Small turning shops want to run a CNC lathe through lunch and into the evening without an operator. We make workshop automation and sell it through dealers. We need a floor-standing, three-axis gantry loader for one small lathe, with a swivel head and a stocker for two pallets. It takes blanks from the stocker and changes finished part for blank in one visit to the chuck. A dealer's fitter installs it in a day with hand tools, and wearing parts must come from trade stock.

The lathe's spindle lies parallel to the long travel, 1,100 mm above the floor, with its headstock next to the loader. Its roof opening has its edge at 1,500 mm. Nothing may be fixed to the lathe or stand beyond it. The air carries coolant mist and chips, and the loader works two shifts. Floor anchors are allowed, and the cell can supply a light curtain.

Our shop cuts, folds, welds, coats, mills, turns and prints. Regional suppliers cast, mould, forge, extrude, cut gears, grind and build electronics.

| Need | Target or limit |
|---|---|
| Volume | 120 a year |
| Workpieces | 36 mm across, 105 mm long |
| Payload | 3 kg in each gripper |
| Stock | at least 60 blanks |
| Travel: along, across, up | at least 1,850, 480, 750 mm |
| Speed: along, other axes | at least 1.8, 1.3 m/s |
| Repeatability | 0.2 mm |
| Reach past the cabinet's side | at least 1.2 m |
| Floor space of the base, with feet and switches | at most 1.15 × 1.15 m |
| Height | at most 3.6 m |
| Mass without workpieces | at most 400 kg |
| Supply | 230 V, 16 A, rated 1.7 kW; air at 6 bar |
| Person leaning on the guard's free end | 250 N |
| Power or air lost | no part or axis drops |
| Standards | EN 60204-1, ISO 13850 |
| Cost to make | at most €9,500, for a list price near €20,000 |

The designer's answer:

**Reaching over the lathe from one side**

Nothing may stand beyond the lathe, so the beam has to be a cantilever. I put two posts on the rear edge of the stocker's cabinet and let a 2,560 mm beam run 1,605 mm past the far post. The moving parts weigh about 60 kg with both grippers full (an estimate). At the end of travel they hang 1,385 mm past that post.

Across the beam I need 480 mm, at the pallets and at the spindle. Sliding the pallets under a fixed arm would serve the stocker but give no cross travel at the lathe. A fixed cross beam would always stand some 750 mm out in front. I choose a ram that slides through the carriage: 120 × 80 mm, 875 long, with 550 mm of travel. The price is a tail that stands 0.71 m behind the posts when the ram is back, about 2 m up. It can strike a passer-by's head, so the fitting instructions have the cell's light curtain close off that strip too. A reset button on the posts' rear would stand inside the curtain, so it comes in a box of its own on a lead. The fitter fixes it outside, in sight of the strip, and wires it to the curtain's plug.

The beam is a 160 × 80 extrusion in 6063. A steel tube would need welded pads and separate fixings. The extrusion has T-slots for saddle and braces, and 1.5 mm of stock for milled rail seats. A die costs perhaps €3,000, or €25 a beam over the first year, under 0.3% of the cost aim. Its second moment is about 4.0 × 10⁶ mm⁴, so 590 N at 1,385 mm would bend it 1.9 mm (FL³/3EI). Two folded steel braces, 170 mm deep at the root, carry it to 925 mm past the post. The last 460 mm then adds only about 0.07 mm; the braces' own flex is to be tested.

The posts are 160 × 80 × 4 box. If the carriage runs onto an end damper at full speed, the push peaks at 15 kN. Shared by two posts over 1,158 mm above the cabinet, that gives about 170 MPa, without counting the saddle's help. S235 bears it there. The cabinet's 50 mm rails must pass this moment on to the feet, and that sum is still to be done. Cabinet and posts are one weldment of sawn tube, and the saddle is ground flat afterwards as the beam's seat.

Tipping is the harder case. The X drive can brake with 1,060 N at 1.9 m, which is 2.0 kN·m. The base's own weight gives only about 1.0 kN·m about the far feet, and the overhang uses nearly all of that. A base wide enough to stand free would break the floor limit, so all four feet are anchored. Each foot disc has three holes for M12.

**Three axes, one kind of drive**

A ball screw loses at once on the long axis. With 20 mm lead, 1.8 m/s means 5,400 rpm, and a 20 mm screw spanning 2.2 m whips below 1,000. Belts would do, but their tension needs care from a dealer. I use stock racks and keyed stock pinions on all three axes, with profile rails, 10:1 planetary reducers and servos that run to 6,000 rpm.

- **X:** 2.39 N·m × 10 × 0.95 / 32 mm gives 710 N, limited to 1,060 N, and 2.0 m/s. Slots in the motor plate set the mesh. The reducer's shaft is short and reaches only 22 mm into the stock pinion. There 20 mm of its key carry 34 N·m with 68 MPa, and steel bears 100.
- **Y:** 1.27 N·m on a 24 mm pitch radius gives 500 N and 1.5 m/s. The drive lies between the two pedestals that carry the ram, and a shim sets its mesh.
- **Z:** the same drive sits inside the ram's front end. Arm and two loads weigh about 170 N, a third of the rated force. The motor's brake holds 1.27 × 10 / 0.024 = 530 N, so I leave out a counterbalance.

With the ram fully out, the arm's weight acts 755 mm from the beam's middle and makes about 130 N·m; the ram's own weight adds some 70. The X rails stand 128 mm apart, so each of four size 20 blocks sees some 0.8 kN from both. That is small for the size.

Elastomer dampers end the travel of all three axes. They are rated 170, 65 and 48 J, against 165, 57 and 39 J at top speed. X has only 3% in hand on an estimated mass, so the moving parts must be weighed first. If they are heavier, its top speed comes down toward 1.8 m/s.

**Two parts at one chuck**

The head carries two three-jaw grippers at right angles on a 45° axis. One points down for the pallets and one level for the chuck, and half a turn exchanges them. A fourth servo would cost a drive and a cable run. Air is there for the grippers anyway, so a rack piston of 25 mm bore turns the head. At 6 bar it pushes 295 N on an 11 mm radius: 3.2 N·m holding, about 2.8 running. One full load has its centre 106 mm off the axis. Gravity asks 2.2 N·m of it in mid-swing, and so does a Y acceleration of 7 m/s², so Y is ramped no faster. A pin against two shock absorbers ends the swing, so the gear's backlash doesn't count.

**Losing power or air**

Pilot check valves lock the air in wrist and grippers. If a hose bursts, each gripper's spring still gives 400 N at the jaws. At a friction of 0.15 that is 60 N, against 30 N of workpiece and 12 N of pusher. That is only 1.4 times the load; a friction grip should have twice. So the check valves must sit on the grippers' own ports, where a burst hose leaves the air in. Still to be worked out are a valve that fits ports 11 mm apart, its pilot hose, and the room for both in the swing. A stop lets the drives brake for 0.3 s before their torque goes. Y needs 1.5 / 7 = 0.21 s. Then the Z brake falls in.

**Making and fitting 120 a year**

Press tools don't pay at this volume. Skins, door, guard, hood and braces are laser-cut and folded, with bends one sheet thickness in radius except the guard's rolled corner. Aluminium plates, pedestals and the wrist's housing and turret are milled from 6061. A cast wrist housing would still need every bore and seat cut. Shafts, caps and pallet posts are turned. Fingers are milled from 42CrMo4 and hardened. The pallets are phenolic laminate, routed with pockets of 37 mm for 36 mm blanks. The ram's tail cap is printed. Rails, racks, pinions, reducers, servos, grippers, dampers, feet and cable chains are catalogue parts, which suits dealers.

Cables rise inside the far post and reach the carriage through a chain behind the beam. A second chain leads onto the ram and a third into the arm. Rubber gasket, foam tape and filters are meant to keep mist out of the cabinet.

The welded frame gets its feet, skins and electrics first, then beam, braces, rails and rack. Ram and carriage are built on the bench and run on from the beam's near end. Arm, wrist, chains, covers and guard follow. A hatch in the ram's side reaches the Z motor's plugs.

**Against the brief**

- Workpieces: met; the fingers span 33 to 39 mm.
- Payload: met by calculation for wrist, lift and, at rest, the grip with air: (480 + 200) × 2 × 0.15 = 204 N against 42 N. Z's ramp is still to be set so that twice the load stays. The grip without air has the least margin, only 1.4 times the load instead of twice; it needs the check valves on the grippers' ports, and is to be tested with them.
- Stock: met, 70 pockets. A full pallet weighs 35 × 0.67 + 3 = 26 kg, so it is filled in place and lifted only empty.
- Travel: met, 2,080, 550 and 850 mm.
- Speed: met, 2.0 and 1.5 m/s.
- Repeatability: to be tested.
- Reach: met, 1,385 mm at the arm's axis and 1,264 mm at the level gripper's fingertips.
- Lathe: met. The level gripper comes down to 1,043 mm, and a hanging blank clears the roof's edge by about 185 mm.
- Floor space: met, 1,016 × 1,000 mm, but only with anchors. In a crash each near foot pulls about 18 kN, so the floor must be checked.
- Height: met, 3,225 mm with the arm up.
- Mass: about 397 kg, an estimate to be weighed: frame 118, feet 20, plate and sheet 122, beam with rails and rack 58, moving parts 54, the rest 25. Only 3 kg are left.
- Supply: met by calculation. With all three servos at rated output, their 1,550 W and the 24 V circuits' 120 W would leave only 30 W for losses. So the controller moves Z only while X and Y stand, at some cost in cycle time. X and Y take 1,150 W, which leaves 430 W, a third of the output; the draw with losses is to be measured.
- Leaning person: met by calculation, about 220 MPa in a stay of S355.
- Power or air lost: missed for a burst gripper hose, where the grip keeps 1.4 times the load instead of twice; the rest is to be tested.
- Standards: to be tested. The guard's windows are open, so the cell must supply the light curtain.
- Mist, chips and two shifts: not shown. Rails and racks lie open, so their wear and greasing are to be worked out, and the cabinet's seals tried in mist.
- Fitting in a day: to be tested.
- Wearing parts: missed for fingers and the wrist's toothed shaft and piston, which are made to our drawings and must be kept as spares; rails, racks, pinions, bearings and seals are trade stock. Would the buyer accept those three as spares from us?
- Cost: not costed; suppliers' prices and shop hours must be added up before release. The air-driven wrist, catalogue drives, extrusions and folded sheet serve it.

One limit stays with the operator's settings. In the row next to the guard, a blank in the level gripper would hit the guard, so that row is served with this gripper empty. The other nine rows clear it by 12 mm or more.

The model below leaves out the reset button's box and lead, which the fitter fixes in the cell. It doesn't have the check valves on the grippers' ports yet. I'll release it once they and the other open sums are worked out, the tests are passed and the buyer has answered on the spares.

design.py (build123d, millimetres) builds the pieces and their assembly, and ends with product, the parts list, where each made piece names the folder of its shop programs. Its other words: bodies: what moves as one, the first standing still; joins: how the copies of a body hold; joints: a tree, each at 0 in the pose drawn; stops: copies that meet at the end of a range; loops: pins that close a linkage; couples: gears, screws, belts and cables; followers: pushed along until they touch; springs: their two ends; cables: drawn only; order: each copy with the way it comes from, and how far; show: about six seconds of the product at work; stands: false if it is held, hung or bolted down; mounted: what a wall, door or bench holds; along: threaded on before the wire is fixed; slings: cloth or cord fast to two bodies; in_place: wound, tied or threaded where it sits; yearly: how many are made in a year; spec: the ratings, loads, sizes and flows of such a product; drives: what moves each axis; tools: tool points with their payload; unit: two parts of one bought reducer or screw. Part 1 of 6:

FILE: design.py
"""Three-axis gantry loader for a lathe, with a swivel head and a stocker for two pallets.

The X axis runs along the beam (+y), the Y axis across it (+x), the Z axis upright.
"""

import math
from dataclasses import dataclass, replace
from functools import cache

from build123d import *


X, Y, Z = Vector(1, 0, 0), Vector(0, 1, 0), Vector(0, 0, 1)
CUT = Mode.SUBTRACT
ON_FACE = (Align.CENTER, Align.CENTER, Align.MIN)

# ---------------------------------------------------------------- sizes

# Metric screws: coarse pitch, clearance hole, counterbore, head and key
PITCH = {3: 0.5, 4: 0.7, 5: 0.8, 6: 1, 8: 1.25, 10: 1.5, 20: 2.5}
CLEARANCE = {3: 3.4, 4: 4.5, 5: 5.5, 6: 6.6, 8: 9}
COUNTERBORE = {3: 6.5, 4: 8, 5: 10, 6: 11, 8: 14}
CAP_HEAD = {3: 5.5, 4: 7, 5: 8.5, 6: 10, 8: 13}
BUTTON_HEAD = {4: 7.6, 5: 9.5, 6: 10.5, 8: 14}
SUNK_HEAD = 2.24  # ISO 10642, times the thread
HEX_KEY = {3: 2.5, 4: 3, 5: 4, 6: 5, 8: 6}
LARGE_DOWEL, SMALL_DOWEL = (4, 12), (3, 8)  # ISO 2338
DIAMOND_LAND, DIAMOND_ANGLE, DIAMOND_PLAY, DIAMOND_PRESS = 0.8, 60, 0.03, 0.02  # the second pin of a pair
RIVET_NUT_D, RIVET_NUT_L, CLINCH_D = 11, 14, 5.4  # M8 in tube, M4 in sheet
LEAD_IN, LARGEST_DRILL, DRILL_POINT = 0.5, 10, 0.3
EDGE_BREAK, BRUSHED_EDGE = 0.25, 0.4  # chamfer of milled edges, radius of laser-cut ones
SHEET, STOUT_SHEET, CORNER_GAP = 1.5, 2, 0.5

# Cabinet frame
CABINET_W, CABINET_D = 880, 760
FRAME_Z, FRAME_TOP = 115, 800
TUBE, TUBE_R = 50, 6
TUBE_WALL = 4
POST_W, POST_D, POST_R, POST_TOP = 160, 80, 8, 1825.5
TIE, TIE_WALL, TIE_R, TIE_INSET, TIE_TOP = 30, 3, 5, 20, 1495
PLATE = 15  # saddle, brace pad and guard stays
SADDLE_T = 14.5  # ground flat from that plate after welding
POST_L, LEG_L = POST_TOP - FRAME_Z, FRAME_TOP - FRAME_Z
SIDE_RAIL_L = CABINET_W - POST_W - TUBE
LONG_RAIL_L = CABINET_D - 2 * TUBE
POST_GAP = CABINET_D - 2 * POST_D
MID_Y, SIDE_X, LEG_X = CABINET_D / 2, POST_W + SIDE_RAIL_L / 2, CABINET_W - TUBE / 2
SIDE_Y = (TUBE / 2, CABINET_D - TUBE / 2)
LOW_RAIL_Z, HIGH_RAIL_Z = FRAME_Z + TUBE / 2, FRAME_TOP - TUBE / 2
CROSS_RAIL_X = 325  # carries the backplate
SIDE_RAIL_SCREWS, LONG_RAIL_SCREWS, SKIN_SCREWS = (-300, 0, 300), (-200, 200), (-220, 220)

# Feet
FOOT_X, FOOT_OUT, FOOT_PLATE_L, FOOT_PLATE_T = (45, LEG_X), 35, 65, 20
GUSSET_T, GUSSET_H, GUSSET_LAND = 6, 90, 10
FOOT_D, FOOT_DISC_T, FOOT_CONE_D, FOOT_CONE_H, FOOT_STUD, FOOT_H, FOOT_NUT_H = 170, 14, 128, 42, 20, 160, 18
ANCHOR_D, ANCHOR_CIRCLE = 13, 148  # for floor anchors M12

# Skins, door, deck
SKIN_SEAM, SKIN_FLANGE = 2, 36
SKIN_H, SIDE_SKIN_W, FRONT_SKIN_W = (gap - 2 * SKIN_SEAM for gap in (LEG_L - 2 * TUBE, SIDE_RAIL_L, LONG_RAIL_L))
TAPE_W, TAPE_T, TAPE_INSET = 20, 3, 10  # foam, squeezed by a third in the seams
FLOOR_INSET = 10
DOOR_W, DOOR_H, DOOR_Z, DOOR_OUT, DOOR_GAP = 640, 642, 148, 30, 2.5
DOOR_SWING, LOCK_TURN = 180, 90
DOOR_SEAL_W, DOOR_SEAL_T, DOOR_SEAL_OUT = 10, 3.5, 2
VENT, VENT_T, VENT_MAT, VENT_HOLE, VENT_SCREW, VENT_Z = 120, 14, 98, 88, 54.5, 510  # inlet and outlet filter
LOUVRE_W, LOUVRE_PITCH, LOUVRES = 6, 11, 8
HINGE_W, HINGE_H, HINGE_PIN, HINGE_SCREW, HINGE_Z = 16, 40, 8, 10, (120, 520)
LOCK_AT, LOCK_D, LOCK_SPINDLE, LOCK_CAM = (250, 0, 574), 22, 12, 40
LID_T, DECK_T, DECK_SEAM = 3, 10, 1
GASKET_T, GASKET_APRON, DECK_LAP = 1, 20, 14  # lid and deck meet over a rail, on one gasket
DECK_Z = FRAME_TOP + GASKET_T + DECK_T
PANEL_X, PANEL_FLANGE, PANEL_RIM, PANEL_SCREW, PANEL_SCREW_Z = 155, 32, 17, 20, (50, 280)
PANEL_W, PANEL_H = POST_GAP - 2 * SKIN_SEAM, POST_TOP - TIE_TOP - 2 * SKIN_SEAM

# Guard, from its outer corner
GUARD_X, GUARD_Y, GUARD_H, GUARD_R, GUARD_T = 895, -50, 685, 32, 4
GUARD_SIDE, GUARD_FRONT = 750, 835
GUARD_FOOT, GUARD_FOOT_START, GUARD_RETURN = 40, 60, 48
GUARD_SCREW, GUARD_SCREWS = 27, (100, 400, 700)
STAY_AT, STAY_H, STAY_W, STAY_KNEE, STAY_ROOT, STAY_FOOT = (718, 795), 660, 16, 240, 40, 100  # behind both free ends
STAY_FOOT_SCREWS, STAY_SCREWS = (55, 88), (250, 640)
WINDOW_SILL, WINDOW_HEAD = 28, 445
SIDE_WINDOW, FRONT_WINDOW = (385, 645, 5), (430, 720, 6)  # middle, width, columns of slots a side
WAIST_W, WAIST_H = 220, 20
STAR_Z, STAR_R, STAR_CORE = 565, 54, 23
SLOT_L, SLOT_W, SLOT_FIRST, SLOT_PITCH, SLOT_ROW = 36, 20, 100, 48, 37

# Pallets. They are filled and emptied in place, through the guard's windows, and lifted only empty (3 kg).
PALLET_W, PALLET_D, PALLET_T, PALLET_R = 460, 360, 15, 8
PALLET_X, PALLET_Y = 600, (235, 635)
POCKET_PITCH, POCKET_COLUMNS, POCKET_ROWS, POCKET_D, POCKET_DEPTH = 66, 7, 5, 37, 10
EMPTY_POCKETS = ((1, 1), (2, 0))  # of the near pallet, for the two workpieces in the grippers
STAND_D, STAND_H, STAND_PIN, STAND_PIN_L, STAND_STUD, STAND_STUD_L, STAND_TOMMY = 24, 45, 10, 13, 8, 10, 6
STAND_RELIEF_D, STAND_RELIEF_W, PIN_HOLE, PIN_ROOM = 6, 2, 10.2, 2
WORK_D, WORK_BORE, WORK_L = 36, 16, 105

# Beam and brace; x from the beam's middle
BEAM_W, BEAM_H, BEAM_Y, BEAM_L = 160, 80, -195, 2560
BEAM_X, BEAM_Z = POST_W / 2, POST_TOP + SADDLE_T
BEAM_TOP = BEAM_Z + BEAM_H
BEAM_WALL, BEAM_DECK, BEAM_WEB, BEAM_CELL, BEAM_BOSS, BEAM_CORE = 6, 10, 5, 24, 20, 10
TSLOT_X, TSLOT_NECK, TSLOT_LIP, TSLOT_W, TSLOT_H = 50, 10, 4.5, 20, 9
SADDLE_SCREWS = (-250, -85, 85, 250)
BRACE_T, BRACE_L, BRACE_H, BRACE_NOSE, BRACE_NOSE_H, BRACE_FLANGE = 4, 910, 170, 95, 55, 50
BRACE_WINDOWS = ((28, 112), (190, 105), (345, 100), (495, 95), (640, 90))  # start and length
BRACE_RIM = 24
BRACE_SCREWS, BRACE_ROOT_SCREWS, BRACE_LIP = (80, 310, 540, 770), (-40, -120), 22
PAD_W, PAD_H = 140, 140
TROUGH_Y, TROUGH_L, TROUGH_W, TROUGH_WALL, TROUGH_LIP = 770, 1560, 108, 140, 22
TROUGH_SCREW_Z, TROUGH_SCREWS = 56, range(30, TROUGH_L, 300)
STOP_X, STOP_W, STOP_L, STOP_H, STOP_SCREWS, STOP_GRIP = 12, 68, 38, 56, (24, 10), 20

X_RANGE, Y_RANGE, Z_RANGE = (-180, 1900), (-5, 545), (-845, 5)
CARRIAGE_Y = 245
SWING_ROOM = 40  # the ram runs out so far before the wrist swings a workpiece past the beam


@dataclass(frozen=True)
class Buffer:
    """A barrel-shaped elastomer end damper with a stud, and the energy that it takes within its stroke."""

    d: float
    length: float
    stroke: float
    joules: float
    stud: int

    @property
    def stud_l(self):
        return self.stud + 4


# At top speed, with two full loads, the rotor and the drive still pushing, X brings 165 J (15 kN), Y 57 J (7.6 kN) and Z 39 J (6.2 kN).
X_BUFFER, Y_BUFFER, Z_BUFFER = Buffer(44, 50, 22, 170, 10), Buffer(33, 37, 16, 65, 6), Buffer(30, 34, 14, 48, 6)


@dataclass(frozen=True)
class Guide:
    """A profile rail and its ball block, to ISO 12090."""

    rail_w: float
    rail_h: float
    grip: float
    height: float
    width: float
    length: float
    along: float
    across: float
    screw: int


GUIDE_20 = Guide(20, 17.5, 9, 30, 44, 77.5, 36, 32, 5)
GUIDE_15 = Guide(15, 15, 9.7, 28, 34, 61.4, 26, 26, 4)
RAIL_PITCH, GUIDE_PLAY = 60, 0.04
RIDGE_H, RIDGE_W = 3, 8  # leading rails, their blocks and the racks are set against milled ridges
SEAT_STOCK = 1.5  # on the extrusions, to be milled off their seats and ridges


@dataclass(frozen=True)
class Gearing:
    """A stock rack, and the pinion that runs in it."""

    module: float
    teeth: int
    rack: float
    hole: float
    screw: int
    face: float
    hub: float
    length: float
    set_screw: int

    @property
    def radius(self):
        return self.module * self.teeth / 2

    @property
    def pitch(self):
        return self.module * math.pi

    @property
    def reach(self):
        """From the rack's back to the pinion's axis."""
        return self.rack - self.module + self.radius


LARGE_GEAR = Gearing(2, 32, 24, 8, 6, 20, 40, 35, 5)
SMALL_GEAR = Gearing(1.5, 32, 17, 7, 4, 15, 30, 28, 4)
PRESSURE_ANGLE, BACKLASH = 20, 0.1
X_RACK_TEETH, Y_RACK_TEETH, Z_RACK_TEETH, RACK_SCREW_PITCH = 380, 134, 256, 120


@dataclass(frozen=True)
class Reducer:
    """A planetary reducer with the usual round output flange, and the servo flange that it takes."""

    size: float
    length: float
    pilot: float
    circle: float
    screw: int
    shaft: float
    reach: float
    key: float
    key_top: float
    motor_pilot: float
    motor_circle: float
    motor_screw: int
    motor_shaft: float
    ratio: int = 10  # the loaded axes weigh 6, 8 and 3 times their rotors, and the brake holds three times the arm

    @property
    def ring_gear(self):
        return 0.72 * self.size

    @property
    def sun(self):
        return self.ring_gear / (self.ratio - 1)


FRAME_80 = Reducer(80, 95, 60, 70, 6, 20, 40, 6, 12.5, 70, 90, 5, 19)
FRAME_60 = Reducer(60, 85, 40, 52, 5, 14, 35, 5, 9, 50, 70, 4, 14)
EFFICIENCY, TOP_RPM = 0.95, 6000  # above 3000 rpm a motor keeps its rated power, not its torque
TORQUE_LIMIT = 1.5  # times the rated torque: each drive is limited to what its reducer bears
TORQUE_750, TORQUE_400 = 2.39, 1.27  # N m
PILOT_H, ADAPTER_L, CLAMP_Z, KEY_ROOM = 3, 38, 20, 0.3
X_MOTOR_L, Y_MOTOR_L, BRAKE_L, ENCODER_L, MOTOR_FLANGE = 95, 85, 35, 25, 8
Z_MOTOR_L = Y_MOTOR_L + BRAKE_L
PLUG, PLUG_SIDE, PLUG_BACK = 16, 9, 14

# Carriage. From here on x counts from the beam's middle and y from the ram's.
X_RAIL_X, X_RAIL_Y, X_RAIL_L, X_BLOCK_Y = 64, -165, 2520, (-60, 80)
X_RACK_X, X_DRIVE_Y, X_RACK_LEAD = -40, -120, 36
X_DRIVE_X = X_RACK_X + LARGE_GEAR.reach
CARRIAGE_Z, CARRIAGE_T = BEAM_TOP + GUIDE_20.height, 16
CARRIAGE_TOP = CARRIAGE_Z + CARRIAGE_T
CARRIAGE_BACK, CARRIAGE_FRONT, CARRIAGE_ENDS, CARRIAGE_NOTCH, CARRIAGE_R = -210, 123, (-165, 124), (-108, -100), 10
PINION_WAY = 72
MOTOR_PLATE_W, MOTOR_PLATE_D, MOTOR_PLATE_T, MOTOR_PLATE_SCREWS = 112, 82, 12, (47, 30)
MESH_SLOT, HUB_WAY, WASHER = 2, 46, (6.4, 12, 1.6)
SCRAPER_T, SCRAPER_GAP, SCRAPER_SCREW = 6, 2, 44  # meets the X buffer, and keeps fingers and chips from the pinion
X_DRIVE_Z, X_PINION_Z = CARRIAGE_TOP + MOTOR_PLATE_T, BEAM_TOP + 5

# Ram
RAM_W, RAM_H, RAM_L, RAM_Z, RAM_FRONT = 120, 80, 875, 2046, 138
RAM_TAIL, RAM_TOP = RAM_FRONT - RAM_L, RAM_Z + RAM_H
RAM_WALL, RAM_FLOOR, RAM_BOSS, RAM_PORT_Y, RAM_PORT_Z, RAM_DOWEL = 5, 8, (48, 18), 54, (10, 70), 30
RIB_T, RIB_H, RIB_STEP, Y_RACK_Y, Y_RACK_LEAD = 10, 21, 8, 3.5, 9
HATCH_X, HATCH_L, HATCH_H, HATCH_R, HATCH_LAP, HATCH_SCREW = -110, 120, 40, 9, 8, 68  # beside the Z motor's plugs
Y_RAIL_Y, Y_DRIVE_X = 42, -75
Y_DRIVE_Z = RAM_Z - RIB_STEP - SMALL_GEAR.reach
MOUNT_T, MOUNT_BACK, MOUNT_STEP, MOUNT_FRONT, MOUNT_SCREWS = 10, 31, 33, 86, (44, 60, 76)
SHOE_X, SHOE_W, SHOE_L, SHOE_T, SHOE_SCREWS = -13, 50, 154, 16, (17, 69)  # its screws stand clear of the ram
SHIM_T, LIFT_SHIM_L = 0.5, 40  # picked from 0.2 to 0.8 to set the Y and Z meshes
NIP_GUARD_X, NIP_GUARD_FOOT, NIP_GUARD_SCREWS = (-29, 31), 76, ((-20, 20), 68)  # round the Y pinion
PINION_GAP = MOUNT_T + 1
Y_DRIVE_Y = Y_RACK_Y + (SMALL_GEAR.rack + SMALL_GEAR.face) / 2 - SMALL_GEAR.length - PINION_GAP
PEDESTAL_W, PEDESTAL_HALF, PEDESTAL_SCREWS, PEDESTAL_GRIP = 60, 78, (20, 69), 28
PEDESTAL_WEB, PEDESTAL_BAY, PEDESTAL_DOWEL = 36, 50, 14  # the buffer stands in a bay, with room to bulge
PEDESTAL_H, Y_BUFFER_Z = RAM_Z - GUIDE_15.height - CARRIAGE_TOP, 33
FRONT_PEDESTAL = RAM_FRONT + Y_RANGE[0] - Y_BUFFER.length - PEDESTAL_WEB / 2
REAR_PEDESTAL = RAM_TAIL + Y_RANGE[1] + Y_BUFFER.length + PEDESTAL_WEB / 2
TAIL_T, TONGUE_W, TONGUE_H = 12, 44, 64  # a tongue under each end of the ram meets a buffer
TAIL_W, CAP_L, CAP_WALL, CAP_R, CAP_SCREW, CAP_GRIP = 124, 35, 2.5, 6, 25, 4

# Bridge and hood
SIDE_T, SIDE_FRONT, SIDE_NOTCH, SIDE_SCREWS = 10, -32, (-107, 80), (12, 40)
HOOD_Z, HOOD_H, HOOD_NEAR, HOOD_FAR, HOOD_RIDGE, HOOD_SLOPE, HOOD_ANGLE, HOOD_LIP = 2250, 85, -176, 118, -82, 100, 45, 11
HOOD_FLOOR_T, HOOD_FLOOR_FRONT, HOOD_FLOOR_SCREWS, HOOD_SCREWS = 8, -14, (-190, -120), (-195, -40)
NEAR_WINDOW, FAR_WINDOW = (-175, -26, -160, -94), (-165, -125, 94, 108)  # cable ways
VALVES_AT, VALVES_W, VALVES_H, VALVES_BASE, VALVES_SCREWS = (-79, 2100), 94, 104, 12, ((-36, 14), 46)
BOARD_AT, BOARD_W, BOARD_D, BOARD_T, BOARD_INSET, SPACER_H = (-152, -48), 100, 58, 1.6, 4.5, 8

# Head and arm
HEAD_T, HEAD_HALF, HEAD_Z, HEAD_H = 16, 78, 1996, 250
HEAD_FRONT, HEAD_TOP = RAM_FRONT + HEAD_T, HEAD_Z + HEAD_H
ARM, ARM_X, ARM_Z, ARM_L = 50, 210, 1960, 1260
ARM_WALL, ARM_CORNER, ARM_PORT = 6, 10, 18
Z_RAIL_Z, Z_RAIL_L, Z_BLOCK_Z, Z_DRIVE_Z, Z_RACK_Y, Z_RACK_LEAD = 2000, 1120, (2060, 2212), 2088, -22, 20
Z_DRIVE_X, Z_DRIVE_Y = HEAD_FRONT - MOUNT_T, Z_RACK_Y + SMALL_GEAR.reach
CHEEK_Y, CHEEK_W, CHEEK_SCREWS, CHEEK_DOWELS = ARM / 2 + GUIDE_15.height + SHIM_T, 77, (18, 162, 234), (35, 185)
CHEEK_NOTCH, Z_BUFFER_Y = (32, 38), 9
CHIN_Z, CHIN_H, CHIN_SCREWS = 8, 28, ((5, 40), 19)  # keeps fingers from the Z pinion
DOG_W, DOG_L, DOG_H, DOG_SCREW, DOG_GRIP = 36, 50, 34, 10, 43
DOG_Z = (HEAD_Z + CHEEK_NOTCH[1] - Z_BUFFER.length - Z_RANGE[1] - DOG_H / 2, HEAD_TOP + Z_BUFFER.length - Z_RANGE[0] + DOG_H / 2)
COVER_BACK, COVER_FRONT, COVER_HEEL, COVER_KNEE, COVER_SCREWS = -14, 96, (19, 14), 179, (140, 205)
SHELF_Z, SHELF_Y, SHELF_LEG, SHELF_TAB, SHELF_SCREWS, SHELF_DROP = 2230, (-77, 50), 46, 120, (-15, 30), 30
BOX_AT, BOX_W, BOX_D, BOX_H, BOX_SCREW = (92, 17), 56, 64, 52, 20
BRACKET_Z, BRACKET_H, BRACKET_STEP, BRACKET_OUT, BRACKET_SCREWS = 2815, 90, 47, 81, (58, 79)
BRACKET_FOOT, HOSE_COVER_SCREW = 36, 17

# Cable chains: width, height, bend radius, lengths of the two runs
X_CHAIN, X_CHAIN_X, X_CHAIN_Y = (80, 30, 75, 1010, 455), -140, 1255
Y_CHAIN, Y_CHAIN_X, Y_CHAIN_Y = (70, 26, 66, 310, 132), -388, 23
Z_CHAIN, Z_CHAIN_X, Z_CHAIN_Y, Z_CHAIN_Z = (50, 28, 90, 138, 690), 165, -53, 3010
CHAIN_WALL, CHAIN_PITCH, CHAIN_TAB, CHAIN_SCREW = 1.5, 40, 25, 8
X_CHAIN_Z = CARRIAGE_Z - X_CHAIN[1] / 2 - X_CHAIN[2]
Y_CHAIN_Z = RAM_TOP + Y_CHAIN[1] / 2 + Y_CHAIN[2]
TROUGH_Z = 2 * X_CHAIN_Z - CARRIAGE_Z
SHELF_BACK = Z_CHAIN_X - Z_CHAIN[2] - Z_CHAIN[1] / 2

# Cable ways and home switches
LARGE_BUSH, SMALL_BUSH, BUSH_ROOM = 50, 24, 3
POST_MAINS_Z, POST_INLET_Z, POST_OUTLET_Z = 520, 600, X_CHAIN_Z - X_CHAIN[2]
RAM_INLET_X, ARM_INLET_Z, ARM_OUTLET_Z = -200, 2838, 1978
SWITCH_L, SWITCH_GAP, SWITCH_NUT, TARGET_H, TARGET_SPACER = 60, 1, 4, 2.75, (5.3, 8, 5)  # each senses a screw's head
X_SWITCH, Y_SWITCH, Z_SWITCH, Z_TARGET_X = (28, 106), (-145, 2086), (-31, 2160), -6
HOME_BACK, LIMIT_PAST = 5, 3  # a second screw's head at the other end reports an overrun

# Swivel head. Its own z is the 45 degree axis, from where the grippers' axes meet.
WRIST_Z, WRIST_TILT, AIR_BAR = 1888, 45, 6
ADAPTER_T, LUG_T, LUG_H, LUG_SCREW = 10, 12, 20, 14
NECK_TOP = ARM_Z - ADAPTER_T - WRIST_Z
HOUSING_W, HOUSING_FRONT, HOUSING_BACK, HOUSING_UP, HOUSING_DOWN, NECK_R = 56, 15, 67, -24, 32, 10
FRONT_BEARING, REAR_BEARING, REAR_BEARING_Z = (15, 28, 7), (10, 19, 5), 56  # 6902 and 6800, sealed; the rear one passes the rack
GEAR_ROOM, REAR_RELIEF, REAR_FLOAT, SLEEVE_D, MAGNET, TIMING_MARK = 25, 16, 0.3, 19, (6, 6), (20, 2)
MAGNET_SEAT, SENSOR_WALL = 2, 1  # the magnet stands out of the steel shaft, close under the sensor
RETAINER_W, RETAINER_T, RETAINER_R, RETAINER_BORE, RETAINER_SCREWS = 68, 14, 20, 23, ((9, -15.5), (8, 25))
STOP_PIN, STOP_PIN_R, PIN_WAY, OVERRUN = (6, 20), 26, 7, 1  # the turret's pin ends the swing, not the piston
# Two full loads (0.07 kg m2) end a swing of 0.7 s with 2.8 J, and the piston adds 0.9 J.
DAMPER_D, DAMPER_L, DAMPER_ROD, DAMPER_STROKE, DAMPER_Z, DAMPER_NUT = 10, 45, 3, 7, 8, (13, 3)
WRIST_MODULE, WRIST_TEETH, WRIST_FACE, PISTON_Y, PISTON_Z = 1, 22, 20, 13, 39
WRIST_RADIUS = WRIST_MODULE * WRIST_TEETH / 2
WRIST_STROKE = math.pi * WRIST_RADIUS
NOSE_D, NOSE_L, NOSE_FLAT, NOSE_ROOT, FRONT_COLLAR, REAR_COLLAR = 12, 16, 5.2, 2, 17, 12
BEARING_FIT, SEAT_FIT, GLUE_FIT, SLIP_FIT = 0.01, 0.01, 0.025, 0.03  # journals k6, seats H7 and F7
CYLINDER_BORE, PISTON_D, PISTON_L, PISTON_FLAT, PISTON_GAPS = 25, 24.9, 76, 60, 15
ORING, GROOVE_D, GROOVE_W, GROOVE_X = (21, 2), 21.6, 2.7, 34
CYLINDER_D, CYLINDER_THREAD, CYLINDER_PITCH, CYLINDER_THREAD_L, CYLINDER_L = 34, 30, 1.5, 7.5, 35
CYLINDER_PILOT, CYLINDER_SPIGOT = 28, 15  # both caps are centred in one through bore
CYLINDER_RELIEF_D, CYLINDER_RELIEF_W, SPANNER_HOLE, SPANNER_R = 28, 2.5, 4, 11.5
CYLINDER_FLOOR = (PISTON_L + WRIST_STROKE - HOUSING_W) / 2 + OVERRUN
TURRET_W, TURRET_FACE, TURRET_H, TURRET_HALF, TURRET_SINK = 64, 30, 36, 39, 10
CLIP_OUT, CLIP_BORE, CLIP_W, CLIP_GRIP, CLIP_SCREW = 16, 9.2, 8, 6, 9.5  # holds a gripper's hoses and lead under the arm

# Grippers. The sizes hold for shut jaws; they meet the work at half their stroke, so the fingers span 33 to 39.
GRIPPER_D, GRIPPER_L, GRIPPER_BORE, GRIPPER_CIRCLE, GRIPPER_GRIP, GRIPPER_PORTS = 52, 53, 32, 40, 38.5, (11, 22)
GRIPPER_FLOOR, GRIPPER_ROOF, GRIPPER_LID, GRIPPER_ROD = 9, 22, 48, 10
JAW_ANGLES, JAW_FOOT, JAW_TOP, JAW_W, JAW_ENDS, JAW_SCREWS, JAW_STROKE = (60, 180, 300), 45, 56, 10, (6, 30), (12.5, 26), 3
WEDGE_PIN, WEDGE_STROKE, JAW_SLEEVE = (10, 35.5), 6, (3.2, 5, 4)
FINGER_HEEL, FINGER_TOE, FINGER_T, FINGER_FOOT, FINGER_L, WORK_SEAT = 8, 30.5, 6, 6, 35, 12
FINGER_FACE = (WORK_D - JAW_STROKE) / 2
CLOSING_SPRING, CLOSING_SPRING_Z = (20.4, 26, 15), 2  # bore, outside and length as it grips: 200 N, 23 long when free
PUSHER_R, PUSHER_W, PUSHER_T, PUSHER_STEM, PUSHER_HUB, PUSHER_RANGE = 16, 7, 3, 4, 7, (-2.5, 3.5)  # seats the blank in the chuck
PUSHER_Z = JAW_TOP + WORK_SEAT - PUSHER_T
PUSHER_SPRING = (8.4, 10, PUSHER_Z - GRIPPER_L)  # 12 N as it grips and 9 N when out, 23.5 long when free

# Electrics and air; places on the backplate count from its middle
BACKPLATE_W, BACKPLATE_H = 560, 665
DRIVE_SIZE, DRIVES_AT = (55, 160, 150), [(u, -120) for u in (-210, -140, -70)]
CONTROLLER_SIZE, CONTROLLER_AT = (100, 160, 110), (50, -120)
FILTER_SIZE, FILTER_AT, EARTH_AT, UNIT_TAB = (55, 110, 50), (200, -120), (240, 20), 8
DIN_V, DIN_L, DIN_SCREWS = 170, 520, (-245, 0, 245)  # EN 60715 rail 35 x 7.5
DIN_UNITS = {  # width, height, depth and places
    "Breaker": ((36, 84, 70), (215,)),
    "Contactor": ((45, 78, 85), (160, 105)),
    "Safety relay": ((45, 100, 110), (52,)),
    "Power supply": ((40, 125, 110), (0,)),
    "Brake relay": ((16, 80, 65), (-42,)),
    "Link master": ((22.5, 100, 70), (-72,)),
    "Terminal block": ((120, 55, 45), (-150,)),
}
FAN_AT, FAN, FAN_T, FAN_SCREW = (265, 140), 92, 25, 41.25  # on the far skin
SKIN_UNITS_AT = ((280, 400), (280, 510), (280, 290), (-280, 510))  # inlet, two sockets and a stop button on the far skin
EARTH_STUDS = {"Near skin": (-210, 240), "Far skin": (210, 240), "Front skin": (300, 480), "Door": (-240, 520)}
POST_EARTH_AT, CARRIAGE_EARTH_AT, RAM_EARTH_AT, EARTH_LUG_T, EARTH_LUG_L = (30, 690), (-180, -80), (-165, -25), 1, 14
PANEL_UNIT_SCREW, PENDANT_Z = 24, 1245
STOP_BUTTON_Z, ISOLATOR_Z = 1110, 1420  # behind the near and the far post
AIR_X, AIR_Z, AIR_W, AIR_OUT, AIR_SCREWS, AIR_HOLE_X = -32, 1170, 116, 34, (40, 38), 56

# ---------------------------------------------------------------- features


@dataclass
class Holes:
    """Like holes, drilled from the face that looks along `way`."""

    at: list
    way: Vector
    d: float
    depth: float
    blind: bool = False
    pitch: float = 0
    thread: float = 0
    sink_d: float = 0
    sink: float = 0
    cone: float = 0
    fit: bool = False


def both(size):
    return (-size, size)


def grid(*axes):
    xs, ys, zs = (a if hasattr(a, "__iter__") else (a,) for a in axes)
    return [Vector(x, y, z) for x in xs for y in ys for z in zs]


def square(circle, middle=0):
    """The two coordinates that four holes on a circle take."""
    return [middle + v for v in both(circle / math.sqrt(8))]


def ring(circle, angles, z=0):
    return [Vector(circle / 2, 0, z).rotate(Axis.Z, a) for a in angles]


def frame(at, z_dir, x_dir=None):
    return Plane(origin=at, x_dir=x_dir, z_dir=z_dir).location


def point(place, at=(0, 0, 0)):
    return (place * Pos(Vector(at))).position


def heading(place, way=Z):
    return point(place, way) - point(place)


def clear(at, way, m, depth, sink=0):
    """Clearance holes, with a counterbore `sink` deep."""
    return Holes(at, way, CLEARANCE[m], depth, sink_d=COUNTERBORE[m] if sink else 0, sink=sink)


def flush(at, way, m, depth):
    return clear(at, way, m, depth, m + 0.4)


def countersunk(at, way, m, depth):
    return Holes(at, way, CLEARANCE[m], depth, cone=SUNK_HEAD * m)


def tapped(at, way, m, depth, pitch=None):
    return Holes(at, way, m, depth, pitch=pitch or PITCH[m], thread=depth)


def tapped_blind(at, way, m, thread, spare=3):
    return Holes(at, way, m, thread + spare * PITCH[m], blind=True, pitch=PITCH[m], thread=thread)


def riveted(at, way):
    """Holes for rivet nuts M8 in a tube's wall."""
    return Holes(at, way, RIVET_NUT_D, TUBE_WALL, cone=RIVET_NUT_D + 1)


def clinched(at, way):
    """Holes for clinch nuts M4, which are pressed in from behind."""
    return Holes(at, way, CLINCH_D, STOUT_SHEET)


def drill(table):
    """Cuts a table of holes into the part that is being built."""
    for h in table.values():
        r, root = h.d / 2, (h.d - h.pitch) / 2
        if h.sink:
            mouth = [(h.sink_d / 2, 0), (h.sink_d / 2, -h.sink), (r, -h.sink)]
        else:
            mouth = [(h.cone / 2, 0), (r, r - h.cone / 2)] if h.cone else [(r, 0)]
        end = [(r, -h.thread), (root, -h.thread), (root, -h.depth)] if 0 < h.thread < h.depth else [(r, -h.depth)]
        tip = DRILL_POINT * h.d if h.blind and not h.pitch and h.d <= LARGEST_DRILL else 0
        with Locations(*(frame(p, h.way) for p in h.at)):
            add(Solid.revolve(half_section([(0, 0), *mouth, *end, (0, -h.depth - tip)]), 360, Axis.Z), mode=CUT)


def seat(at, way, d, depth, blind=True):
    """A bore of H7 with a lead-in."""
    return Holes(at, way, d, depth, blind=blind, cone=d + 2 * LEAD_IN, fit=True)


def dowelled(at, way, dowel):
    """Blind holes, reamed to H7, for half of each dowel."""
    return Holes(at, way, dowel[0], dowel[1] / 2 + 1, blind=True, fit=True)


def facing(holes, places, onto):
    """The dowel holes of the piece at `onto` that face those of pieces at `places`."""
    return replace(holes, at=carried(holes, places, onto, holes.depth), way=heading(onto.inverse() * places[0], -holes.way))


def strip(xs, ys):
    with Locations((min(xs), min(ys))):
        Rectangle(abs(xs[1] - xs[0]), abs(ys[1] - ys[0]), align=Align.MIN)


def block(xs, ys, zs, mode=Mode.ADD):
    with Locations((min(xs), min(ys), min(zs))):
        Box(*(abs(b - a) for a, b in (xs, ys, zs)), align=Align.MIN, mode=mode)


def rod(at, way, d, length, mode=Mode.ADD):
    with Locations(frame(at, way)):
        Cylinder(d / 2, length, align=ON_FACE, mode=mode)


def disc(d, z0, z1, mode=Mode.ADD):
    rod((0, 0, min(z0, z1)), Z, d, abs(z1 - z0), mode)


def polygon(points, plane=Plane.XY):
    return Face(Wire.make_polygon([plane.from_local_coords(p) for p in points]))


def half_section(points):
    """Points (radius, z), to revolve about z."""
    return polygon(points, Plane.XZ)


def hexagon(across, z):
    return polygon([(p.X, p.Y) for p in ring(across / math.cos(math.pi / 6), range(0, 360, 60))], Plane.XY.offset(z))


def flange(a, b, out, up, t, length=0, angle=90, radius=None, wide=0, outline=None):
    """Folds a flange toward `up` from the edge a-b of a sheet's inner face, and returns its free edge."""
    a, b, r, turn = Vector(a), Vector(b), radius or t, math.radians(angle)
    revolve(Face(Wire.make_polygon([a, b, b - up * t, a - up * t])), Axis(a + up * r, out.cross(up)), angle)
    onward, inward = out * math.cos(turn) + up * math.sin(turn), up * math.cos(turn) - out * math.sin(turn)
    start, along, w = a + (up - inward) * r, (b - a).normalized(), (b - a).length
    outline = outline or [(-wide, 0), (w + wide, 0), (w + wide, length), (-wide, length)]
    extrude(Face(Wire.make_polygon([start + along * u + onward * v for u, v in outline])), t, dir=-inward)
    return start + onward * length, start + along * w + onward * length, onward, inward


def gear_outline(module, teeth, z):
    """Involute teeth, with a tooth on +x."""
    alpha, pitch = math.radians(PRESSURE_ANGLE), module * teeth / 2
    base, root, tip = pitch * math.cos(alpha), pitch - 1.25 * module, pitch + module
    involute = lambda r: math.tan(math.acos(base / r)) - math.acos(base / r)
    half = lambda r: (math.pi * module / 2 - BACKLASH) / (2 * pitch) + involute(pitch) - involute(max(r, base))
    spot = lambda r, k, side: Vector(r, 0, z).rotate(Axis.Z, 360 * k / teeth + side * math.degrees(half(r)))
    edges = []
    for k in range(teeth):
        for side in (-1, 1):
            edges += [Edge.make_line(spot(root, k, side), spot(base, k, side))]
            edges += [Edge.make_spline([spot(base + (tip - base) * (i / 4) ** 1.5, k, side) for i in range(5)])]
        edges += [Edge.make_three_point_arc(*(spot(tip, k, side) for side in (-1, 0, 1)))]
        edges += [Edge.make_line(spot(root, k, 1), spot(root, k + 1, -1))]
    return Face(Wire(edges))


def rack_gaps(module, middles, line, plane):
    """The gaps of a rack whose pitch line lies at y = `line`, with its teeth toward +y."""
    half = lambda h: math.pi * module / 4 + h * module * math.tan(math.radians(PRESSURE_ANGLE))
    corners = ((-1, -1.25), (1, -1.25), (1, 1.25), (-1, 1.25))
    return [polygon([(x + side * half(h), line + h * module) for side, h in corners], plane) for x in middles]


def spaced(length, pitch):
    """Holes at a pitch, centred on a length."""
    count = round(length / pitch)
    return [length / 2 + pitch * (k - (count - 1) / 2) for k in range(count)]


def carried(holes, places, onto, lift=0):
    """Where the holes of pieces at `places` come out on the piece at `onto`."""
    return [point(onto.inverse() * place, p - holes.way * (holes.depth - lift)) for place in places for p in holes.at]


def mating(holes, places, onto, grip):
    """Where screws that go into tapped holes enter a piece `grip` thick, which lies on them."""
    return carried(holes, places, onto, holes.depth + grip)


# ---------------------------------------------------------------- places

CAR = Pos(BEAM_X, CARRIAGE_Y, 0)
X_DRIVE = CAR * frame((X_DRIVE_X, X_DRIVE_Y, X_DRIVE_Z), -Z, -Y)
Y_DRIVE = CAR * frame((Y_DRIVE_X, Y_DRIVE_Y, Y_DRIVE_Z), Y, Z)
Z_DRIVE = CAR * frame((Z_DRIVE_X, Z_DRIVE_Y, Z_DRIVE_Z), X, -Y)
X_MOTOR, Y_MOTOR, Z_MOTOR = (d * Pos(Z=-r.length) for d, r in ((X_DRIVE, FRAME_80), (Y_DRIVE, FRAME_60), (Z_DRIVE, FRAME_60)))
WRIST_CENTRE = CAR * Pos(ARM_X, 0, WRIST_Z)
WRIST = WRIST_CENTRE * Rot(X=-WRIST_TILT)
GRIPPERS = [WRIST * Rot(Z=a) * Rot(X=WRIST_TILT) * frame((0, 0, -TURRET_FACE), -Z, X) for a in (0, 180)]
WEDGES = [g * Pos(Z=-WEDGE_STROKE / 2) for g in GRIPPERS]
JAWS = [g * Rot(Z=a) * Pos(X=JAW_STROKE / 2) for g in GRIPPERS for a in JAW_ANGLES]
PISTON = WRIST * frame((WRIST_STROKE / 2, PISTON_Y, PISTON_Z), X, Z)
CYLINDERS = [WRIST * frame((s * HOUSING_W / 2, PISTON_Y, PISTON_Z), X * s, Y + Z) for s in (-1, 1)]
NEAR_POST, FAR_POST = (Pos(BEAM_X, y, FRAME_Z) for y in (POST_D / 2, CABINET_D - POST_D / 2))
NEAR_SKIN = Pos(SIDE_X, 0, FRAME_Z + TUBE + SKIN_SEAM)
FAR_SKIN = Pos(SIDE_X, CABINET_D, FRAME_Z + TUBE + SKIN_SEAM) * Rot(Z=180)
FRONT_SKIN = Pos(CABINET_W, MID_Y, FRAME_Z + TUBE + SKIN_SEAM) * Rot(Z=90)
DOOR = Pos(-DOOR_OUT, MID_Y, DOOR_Z) * Rot(Z=-90)
LOCK = DOOR * frame(LOCK_AT, Y, Z)
HINGES = [Pos(-DOOR_OUT, MID_Y + (DOOR_W + HINGE_W) / 2, DOOR_Z + z) for z in HINGE_Z]
DOOR_SEAL = frame((0, MID_Y, DOOR_Z + DOOR_H / 2), -X, -Y)
BACKPLATE = frame((CROSS_RAIL_X - TUBE / 2 - STOUT_SHEET, MID_Y, (LOW_RAIL_Z + HIGH_RAIL_Z) / 2), -X, -Y)
FLOOR = Pos(CABINET_W / 2, MID_Y, FRAME_Z - SHEET)
GASKET = Pos(0, MID_Y, FRAME_TOP)
LID = GASKET * Pos(Z=GASKET_T)
DECK = GUARD = Pos(GUARD_X, GUARD_Y, DECK_Z)
STAYS = [GUARD * frame((-STAY_AT[0] - PLATE / 2, GUARD_T, 0), X, Y), GUARD * frame((-GUARD_T, STAY_AT[1] + PLATE / 2, 0), Y, -X)]
PANEL = Pos(PANEL_X, MID_Y, TIE_TOP + SKIN_SEAM) * Rot(Z=90)
PANEL_TAPES = [PANEL * Pos(X=x) for x in both((PANEL_W + TAPE_T) / 2)]
PALLETS = [Pos(PALLET_X, y, DECK_Z + STAND_H) for y in PALLET_Y]
POCKETS = [(i - POCKET_COLUMNS // 2, j - POCKET_ROWS // 2) for i in range(POCKET_COLUMNS) for j in range(POCKET_ROWS)]
STORED = [(k, pocket) for k in (0, 1) for pocket in POCKETS if k or pocket not in EMPTY_POCKETS]
STANDS = grid(both(2.5 * POCKET_PITCH), both(1.5 * POCKET_PITCH), 0)
FOOT_PLATES = [Pos(x, y, FRAME_Z) * Rot(Z=a) for x in FOOT_X for y, a in ((0, -90), (CABINET_D, 90))]
FEET = [p * Pos(FOOT_OUT, 0, -FRAME_Z) for p in FOOT_PLATES]
SADDLE = Pos(BEAM_X, MID_Y, POST_TOP)
PAD = frame((BEAM_X, CABINET_D, POST_TOP - PAD_H / 2 - 5), Y, X)
BEAM = Pos(BEAM_X, BEAM_Y, BEAM_Z)
FRONT_BRACE, REAR_BRACE = (Pos(x, CABINET_D + PLATE, BEAM_Z) for x in (BEAM_W, 0))
TROUGH = Pos(0, TROUGH_Y, TROUGH_Z)
STOPS = [
    CAR * Pos(STOP_X, end + edge + s * (SCRAPER_T + X_BUFFER.length + STOP_L / 2), BEAM_TOP) * Rot(Z=90 + 90 * s)
    for s, end, edge in zip((-1, 1), X_RANGE, CARRIAGE_ENDS)
]
CARRIAGE = CAR * Pos(Z=CARRIAGE_Z)
SCRAPERS = [CAR * Pos(0, edge + y, BEAM_TOP) for edge, y in zip(CARRIAGE_ENDS, both(SCRAPER_T / 2))]
MOTOR_PLATE = CAR * Pos(X_DRIVE_X, X_DRIVE_Y, CARRIAGE_TOP)
MOUNT = CAR * frame((Y_DRIVE_X, Y_DRIVE_Y, Y_DRIVE_Z), -Y, X)
SHIM = CAR * Pos(SHOE_X, 0, CARRIAGE_TOP)
SHOE = SHIM * Pos(Z=SHIM_T)
NIP_GUARD = CAR * Pos(Y_DRIVE_X, 0, CARRIAGE_TOP)
PEDESTALS = [CAR * Pos(x, 0, CARRIAGE_TOP) for x in (FRONT_PEDESTAL, REAR_PEDESTAL)]
NEAR_SIDE, FAR_SIDE = (CAR * frame((0, y, CARRIAGE_TOP), -Y, X) for y in (-PEDESTAL_HALF, PEDESTAL_HALF + SIDE_T))
HOOD = CAR * Pos(Z=HOOD_Z)
BOARD = HOOD * Pos(*BOARD_AT, HOOD_FLOOR_T + SPACER_H)
VALVES = CAR * frame((VALVES_AT[0], -PEDESTAL_HALF - SIDE_T, VALVES_AT[1]), -Y, X)
RAM = CAR * Pos(RAM_TAIL, 0, RAM_Z)
HATCH = CAR * frame((HATCH_X, -RAM_W / 2, RAM_Z + RAM_H / 2), -Y, X)
TAIL = CAR * frame((RAM_TAIL, 0, RAM_Z + RAM_H / 2), -X, -Y)
HEAD = CAR * Pos(RAM_FRONT, 0, HEAD_Z)
CHEEK = CAR * Pos(HEAD_FRONT, CHEEK_Y, HEAD_Z)
CHIN = CAR * Pos(HEAD_FRONT, 0, HEAD_Z + CHIN_Z)
SHELF = CAR * Pos(RAM_FRONT, 0, SHELF_Z)
BOX = CAR * Pos(*BOX_AT, SHELF_Z)
ARM_FOOT = CAR * Pos(ARM_X, 0, ARM_Z)
DOGS = [CAR * Pos(ARM_X, ARM / 2, z) for z in DOG_Z]
BRACKET = CAR * Pos(ARM_X + ARM / 2, 0, BRACKET_Z)
X_RAILS = [frame((BEAM_X + x, X_RAIL_Y, BEAM_TOP), Z, Y) for x in both(X_RAIL_X)]
Y_RAILS = [CAR * frame((RAM_TAIL, y, RAM_Z), -Z, X) for y in both(Y_RAIL_Y)]
Z_RAIL = CAR * frame((ARM_X, ARM / 2, Z_RAIL_Z), Y, Z)
X_BLOCKS = [CAR * frame(p, Z, -Y) for p in grid(both(X_RAIL_X), X_BLOCK_Y, BEAM_TOP)]
Y_BLOCKS = [CAR * frame(p, -Z, X) for p in grid((FRONT_PEDESTAL, REAR_PEDESTAL), both(Y_RAIL_Y), RAM_Z)]
Z_BLOCKS = [CAR * frame((ARM_X, ARM / 2, z), Y, Z) for z in Z_BLOCK_Z]
LIFT_SHIMS = [p * Pos(Z=GUIDE_15.height) for p in Z_BLOCKS]
X_RACK = CAR * frame((X_RACK_X, X_DRIVE_Y + (X_RACK_TEETH - X_RACK_LEAD) * LARGE_GEAR.pitch, BEAM_TOP), Z, -Y)
Y_RACK = CAR * frame((Y_DRIVE_X - (Y_RACK_TEETH - Y_RACK_LEAD) * SMALL_GEAR.pitch, Y_RACK_Y, RAM_Z - RIB_STEP), Y, X)
Z_RACK = CAR * frame((ARM_X - ARM / 2, Z_RACK_Y, Z_DRIVE_Z - Z_RACK_LEAD * SMALL_GEAR.pitch), -X, Z)
X_PINION = X_DRIVE * Pos(Z=X_DRIVE_Z - X_PINION_Z - LARGE_GEAR.length)
SMALL_PINIONS = [d * Pos(Z=PINION_GAP) for d in (Y_DRIVE, Z_DRIVE)]
X_LOOP = frame((BEAM_X + X_CHAIN_X, X_CHAIN_Y, X_CHAIN_Z), -X, -Y)
Y_LOOP = CAR * frame((Y_CHAIN_X, Y_CHAIN_Y, Y_CHAIN_Z), -Y, X)
Z_LOOP = CAR * frame((Z_CHAIN_X, Z_CHAIN_Y, Z_CHAIN_Z), -Y, -Z)
TARGETS = [
    CAR * Pos(X_SWITCH[0], X_SWITCH[1] + X_RANGE[0] + HOME_BACK, BEAM_TOP),
    CAR * frame((Y_SWITCH[0], RAM_W / 2, Y_SWITCH[1]), Y),
    CAR * frame((ARM_X + Z_TARGET_X, -ARM / 2, Z_SWITCH[1]), -Y),
]
LIMITS = [
    CAR * Pos(X_SWITCH[0], X_SWITCH[1] + X_RANGE[1] + LIMIT_PAST, BEAM_TOP),
    Pos(X=-Y_RANGE[1] - LIMIT_PAST) * TARGETS[1],
    Pos(Z=LIMIT_PAST - Z_RANGE[0]) * TARGETS[2],
]
SWITCHES = [
    CAR * Pos(*X_SWITCH, BEAM_TOP + TARGET_H + SWITCH_GAP),
    TARGETS[1] * Pos(Z=TARGET_H + SWITCH_GAP),
    CAR * frame((ARM_X + Z_TARGET_X - CAP_HEAD[5] / 2 - SWITCH_GAP, *Z_SWITCH), -X),
]
AIR_UNIT = frame((BEAM_X + AIR_X, 0, AIR_Z), -Y, X)
STOP_BUTTON = frame((0, POST_D / 2, STOP_BUTTON_Z), -X, -Y)
PENDANT, ISOLATOR = (frame((0, CABINET_D - POST_D / 2, z), -X, -Y) for z in (PENDANT_Z, ISOLATOR_Z))
INLET, GUARD_SOCKET, LATHE_SOCKET, FRONT_STOP = SKIN_UNITS = [FAR_SKIN * frame((x, 0, z), -Y, X) for x, z in SKIN_UNITS_AT]
FAN_PLACE = FAR_SKIN * frame((FAN_AT[0], SHEET, FAN_AT[1]), Y, X)
VENTS = [sheet * frame((x, 0, z), -Y, X) for sheet, (x, z) in ((FAR_SKIN, FAN_AT), (DOOR, (0, VENT_Z)))]
CLIPS = [ARM_FOOT * frame((s * ARM / 2, 0, -ADAPTER_T / 2), X * s, Y) for s in (-1, 1)]
SENSOR = WRIST * Pos(Z=HOUSING_BACK)
DAMPERS = [WRIST * frame((x, STOP_PIN[0] / 2, DAMPER_Z), -Y, X) for x in both(STOP_PIN_R)]
NOZZLE = ARM_FOOT * frame((0, -LUG_T, -ADAPTER_T - LUG_H / 2), -Y, X)
ELBOWS = [c * Pos(Z=CYLINDER_L) for c in CYLINDERS]
ELBOWS += [g * frame((0, -GRIPPER_D / 2, z), -Y, way) for g, way in zip(GRIPPERS, (-X, X)) for z in GRIPPER_PORTS]
LARGE_BUSHES = [
    frame((BEAM_X, CABINET_D - POST_D, POST_INLET_Z), -Y),
    frame((0, CABINET_D - POST_D / 2, POST_OUTLET_Z), -X),
    CAR * Pos(RAM_INLET_X, 0, RAM_TOP),
]
SMALL_BUSHES = [
    frame((BEAM_X, POST_D, POST_INLET_Z), Y),
    frame((BEAM_X, CABINET_D - POST_D, POST_MAINS_Z), -Y),
    CAR * frame((ARM_X + ARM / 2, 0, ARM_INLET_Z), X),
    CAR * frame((ARM_X - ARM / 2, 0, ARM_OUTLET_Z), -X),
    frame((BEAM_X + AIR_HOLE_X, 0, AIR_Z), -Y),
    STOP_BUTTON, PENDANT, INLET, ISOLATOR, LATHE_SOCKET,
    CAR * frame((ARM_X + ARM / 2, 0, ARM_OUTLET_Z), X),
    GUARD_SOCKET, FRONT_STOP,
]
STUDS = [sheet * frame((x, 0, z), Y, Z) for sheet, (x, z) in zip((NEAR_SKIN, FAR_SKIN, FRONT_SKIN, DOOR), EARTH_STUDS.values())]
LUGS = {  # each lies on a spot that is masked in coating
    **{name: stud * Pos(Z=SHEET) for name, stud in zip(EARTH_STUDS, STUDS)},
    "Backplate": BACKPLATE * Pos(*EARTH_AT),
    "Far post": frame((POST_EARTH_AT[0], CABINET_D - POST_D, POST_EARTH_AT[1]), -Y, -Z),
    "Carriage plate": CARRIAGE * frame((*CARRIAGE_EARTH_AT, 0), -Z, Y),
    "Ram": CAR * frame((*RAM_EARTH_AT, RAM_TOP), Z, -X),
}


def under(place, onto):
    """The spot on the piece at `onto` where the piece at `place` stands, and the way it stands up."""
    return [point(onto.inverse() * place)], heading(onto.inverse() * place)


# ---------------------------------------------------------------- bought pieces, to catalogue sizes


@cache
def make_screw(standard, m, length):
    tip, key = 0.12 * min(m, 5), HEX_KEY[m] if standard == "ISO4762" else 0.6 * m
    shank = [(0, -length), (m / 2 - tip, -length), (m / 2, tip - length)]
    with BuildPart() as screw:
        if standard == "ISO4762":
            r, top = CAP_HEAD[m] / 2, m
            revolve(half_section([*shank, (m / 2, 0), (r, 0), (r, 0.9 * m), (r - 0.1 * m, m), (0, m)]), Axis.Z)
        elif standard == "ISO7380":
            r, top = BUTTON_HEAD[m] / 2, 0.55 * m
            with BuildSketch(Plane.XZ):
                with BuildLine():
                    Polyline((0.4 * m, top), (0, top), *shank, (m / 2, 0), (r, 0), (r, 0.08 * m))
                    RadiusArc((0.4 * m, top), (r, 0.08 * m), 1.1 * m)
                make_face()
            revolve(axis=Axis.Z)
        elif standard == "ISO10642":
            r, top = SUNK_HEAD * m / 2, 0
            revolve(half_section([*shank, (m / 2, m / 2 - r), (r, 0), (0, 0)]), Axis.Z)
        else:
            key, top = m / 2, 0
            revolve(half_section([*shank, (m / 2, 0), (0, 0)]), Axis.Z)
        extrude(hexagon(key, top), -0.45 * m, mode=CUT)
    return screw.part


@cache
def make_nut(m, across, height):
    with BuildPart() as nut:
        extrude(hexagon(across, 0), height)
        disc(m, 0, height, CUT)
    return nut.part

@cache
def make_stop_nut():
    with BuildPart() as nut:
        add(make_nut(4, 7, 3.2))
        revolve(half_section([(2, 3.2), (3.3, 3.2), (3.3, 4.5), (2.8, 5), (2, 5)]), Axis.Z)
    return nut.part


@cache
def make_rivet_nut():
    r = RIVET_NUT_D / 2
    with BuildPart() as nut:
        revolve(half_section([(4, 0), (r + 0.5, 0), (r, -0.5), (r, -RIVET_NUT_L), (4, -RIVET_NUT_L)]), Axis.Z)
    return nut.part


@cache
def make_clinch_nut():
    with BuildPart() as nut:
        disc(7.9, 0, 2)
        disc(CLINCH_D, -0.9, 0)
        disc(4, -0.9, 2, CUT)
    return nut.part


@cache
def make_round(d, length):
    """A stud or a magnet."""
    with BuildPart() as piece:
        disc(d, 0, length)
        chamfer(piece.edges().sort_by(Axis.Z)[-1], 0.3)
    return piece.part


@cache
def make_door_seal():
    w, h = DOOR_W + 2 * DOOR_SEAL_OUT, DOOR_H + 2 * DOOR_SEAL_OUT
    with BuildPart() as seal:
        with BuildSketch():
            Rectangle(w, h)
            Rectangle(w - 2 * DOOR_SEAL_W, h - 2 * DOOR_SEAL_W, mode=CUT)
        extrude(amount=DOOR_SEAL_T)
    return seal.part


@cache
def make_dowel(d, length):
    with BuildPart() as dowel:
        disc(d, 0, length)
        chamfer(dowel.edges().filter_by(GeomType.CIRCLE), d / 10)
    return dowel.part


@cache
def make_diamond_pin(d, length):
    """The shank is pressed in below z = 0. The head bears on two lands, and takes up an error of pitch along x: 0.05 at d 3, 0.07 at d 4."""
    shank, head, end = (d + DIAMOND_PRESS) / 2, (d - DIAMOND_PLAY) / 2, length / 2
    waist = DIAMOND_LAND / 2 + head * math.tan(math.radians(DIAMOND_ANGLE / 2))
    land = Vector(DIAMOND_LAND / 2, math.sqrt(head**2 - (DIAMOND_LAND / 2) ** 2))
    with BuildPart() as pin:
        disc(2 * shank, -end, -LEAD_IN)
        disc(2 * head, -LEAD_IN, end)
        rims = pin.edges().filter_by(GeomType.CIRCLE).sort_by(Axis.Z)
        chamfer([rims[0], rims[-1]], LEAD_IN)
        with BuildSketch(Plane.XY.offset(-LEAD_IN)):
            with PolarLocations(0, 2):
                Polygon((waist, 0), (land.X, -land.Y), (land.X, -d), (d, -d), (d, d), (land.X, d), (land.X, land.Y), align=None)
        extrude(amount=length, mode=CUT)
    return pin.part


@cache
def make_ring(bore, outside, width):
    with BuildPart() as tube:
        with BuildSketch():
            Circle(outside / 2)
            Circle(bore / 2, mode=CUT)
        extrude(amount=width)
    return tube.part


def make_inner_ring(bore, outside, width):
    return make_ring(bore, bore + 0.32 * (outside - bore), width)


def make_outer_ring(bore, outside, width):
    return make_ring(bore + 0.32 * (outside - bore) + 0.4, outside, width)


@cache
def make_o_ring():
    with BuildPart() as seal:
        Torus(sum(ORING) / 2, ORING[1] / 2)
    return seal.part


@cache
def make_foot_disc():
    with BuildPart() as foot:
        disc(FOOT_D, 0, FOOT_DISC_T)
        fillet(foot.edges().sort_by(Axis.Z)[-1], 4)
        drill({"anchors": Holes(ring(ANCHOR_CIRCLE, (-60, 0, 60), FOOT_DISC_T), Z, ANCHOR_D, FOOT_DISC_T)})
        drill({"stud": Holes(grid(0, 0, 0), -Z, FOOT_STUD, FOOT_DISC_T, sink_d=FOOT_STUD + 12, sink=FOOT_DISC_T / 2)})
    return foot.part


@cache
def make_foot_cone():
    top = FOOT_DISC_T + FOOT_CONE_H
    with BuildPart() as cone:
        with Locations((0, 0, FOOT_DISC_T)):
            Cone(FOOT_CONE_D / 2, 1.5 * FOOT_STUD, FOOT_CONE_H, align=ON_FACE)
        fillet(cone.edges().sort_by(Axis.Z)[-1], 12)
        disc(FOOT_STUD, 0, top, CUT)
    return cone.part


@cache
def make_foot_stud():
    top = FOOT_DISC_T + FOOT_CONE_H
    with BuildPart() as stud:
        disc(FOOT_STUD + 10, 1, FOOT_DISC_T / 2)
        disc(FOOT_STUD, 1, FOOT_H)
        chamfer(stud.edges().sort_by(Axis.Z)[-1], 1.5)
        extrude(hexagon(24, top), 12)
    return stud.part


@cache
def make_slot_nut():
    with BuildPart() as nut:
        block(both(TSLOT_W / 2 - 0.4), both(11), (TSLOT_LIP, TSLOT_LIP + TSLOT_H - 1))
        block(both(TSLOT_NECK / 2 - 0.2), both(11), (1, TSLOT_LIP))
        disc(8, 0, TSLOT_LIP + TSLOT_H, CUT)
    return nut.part
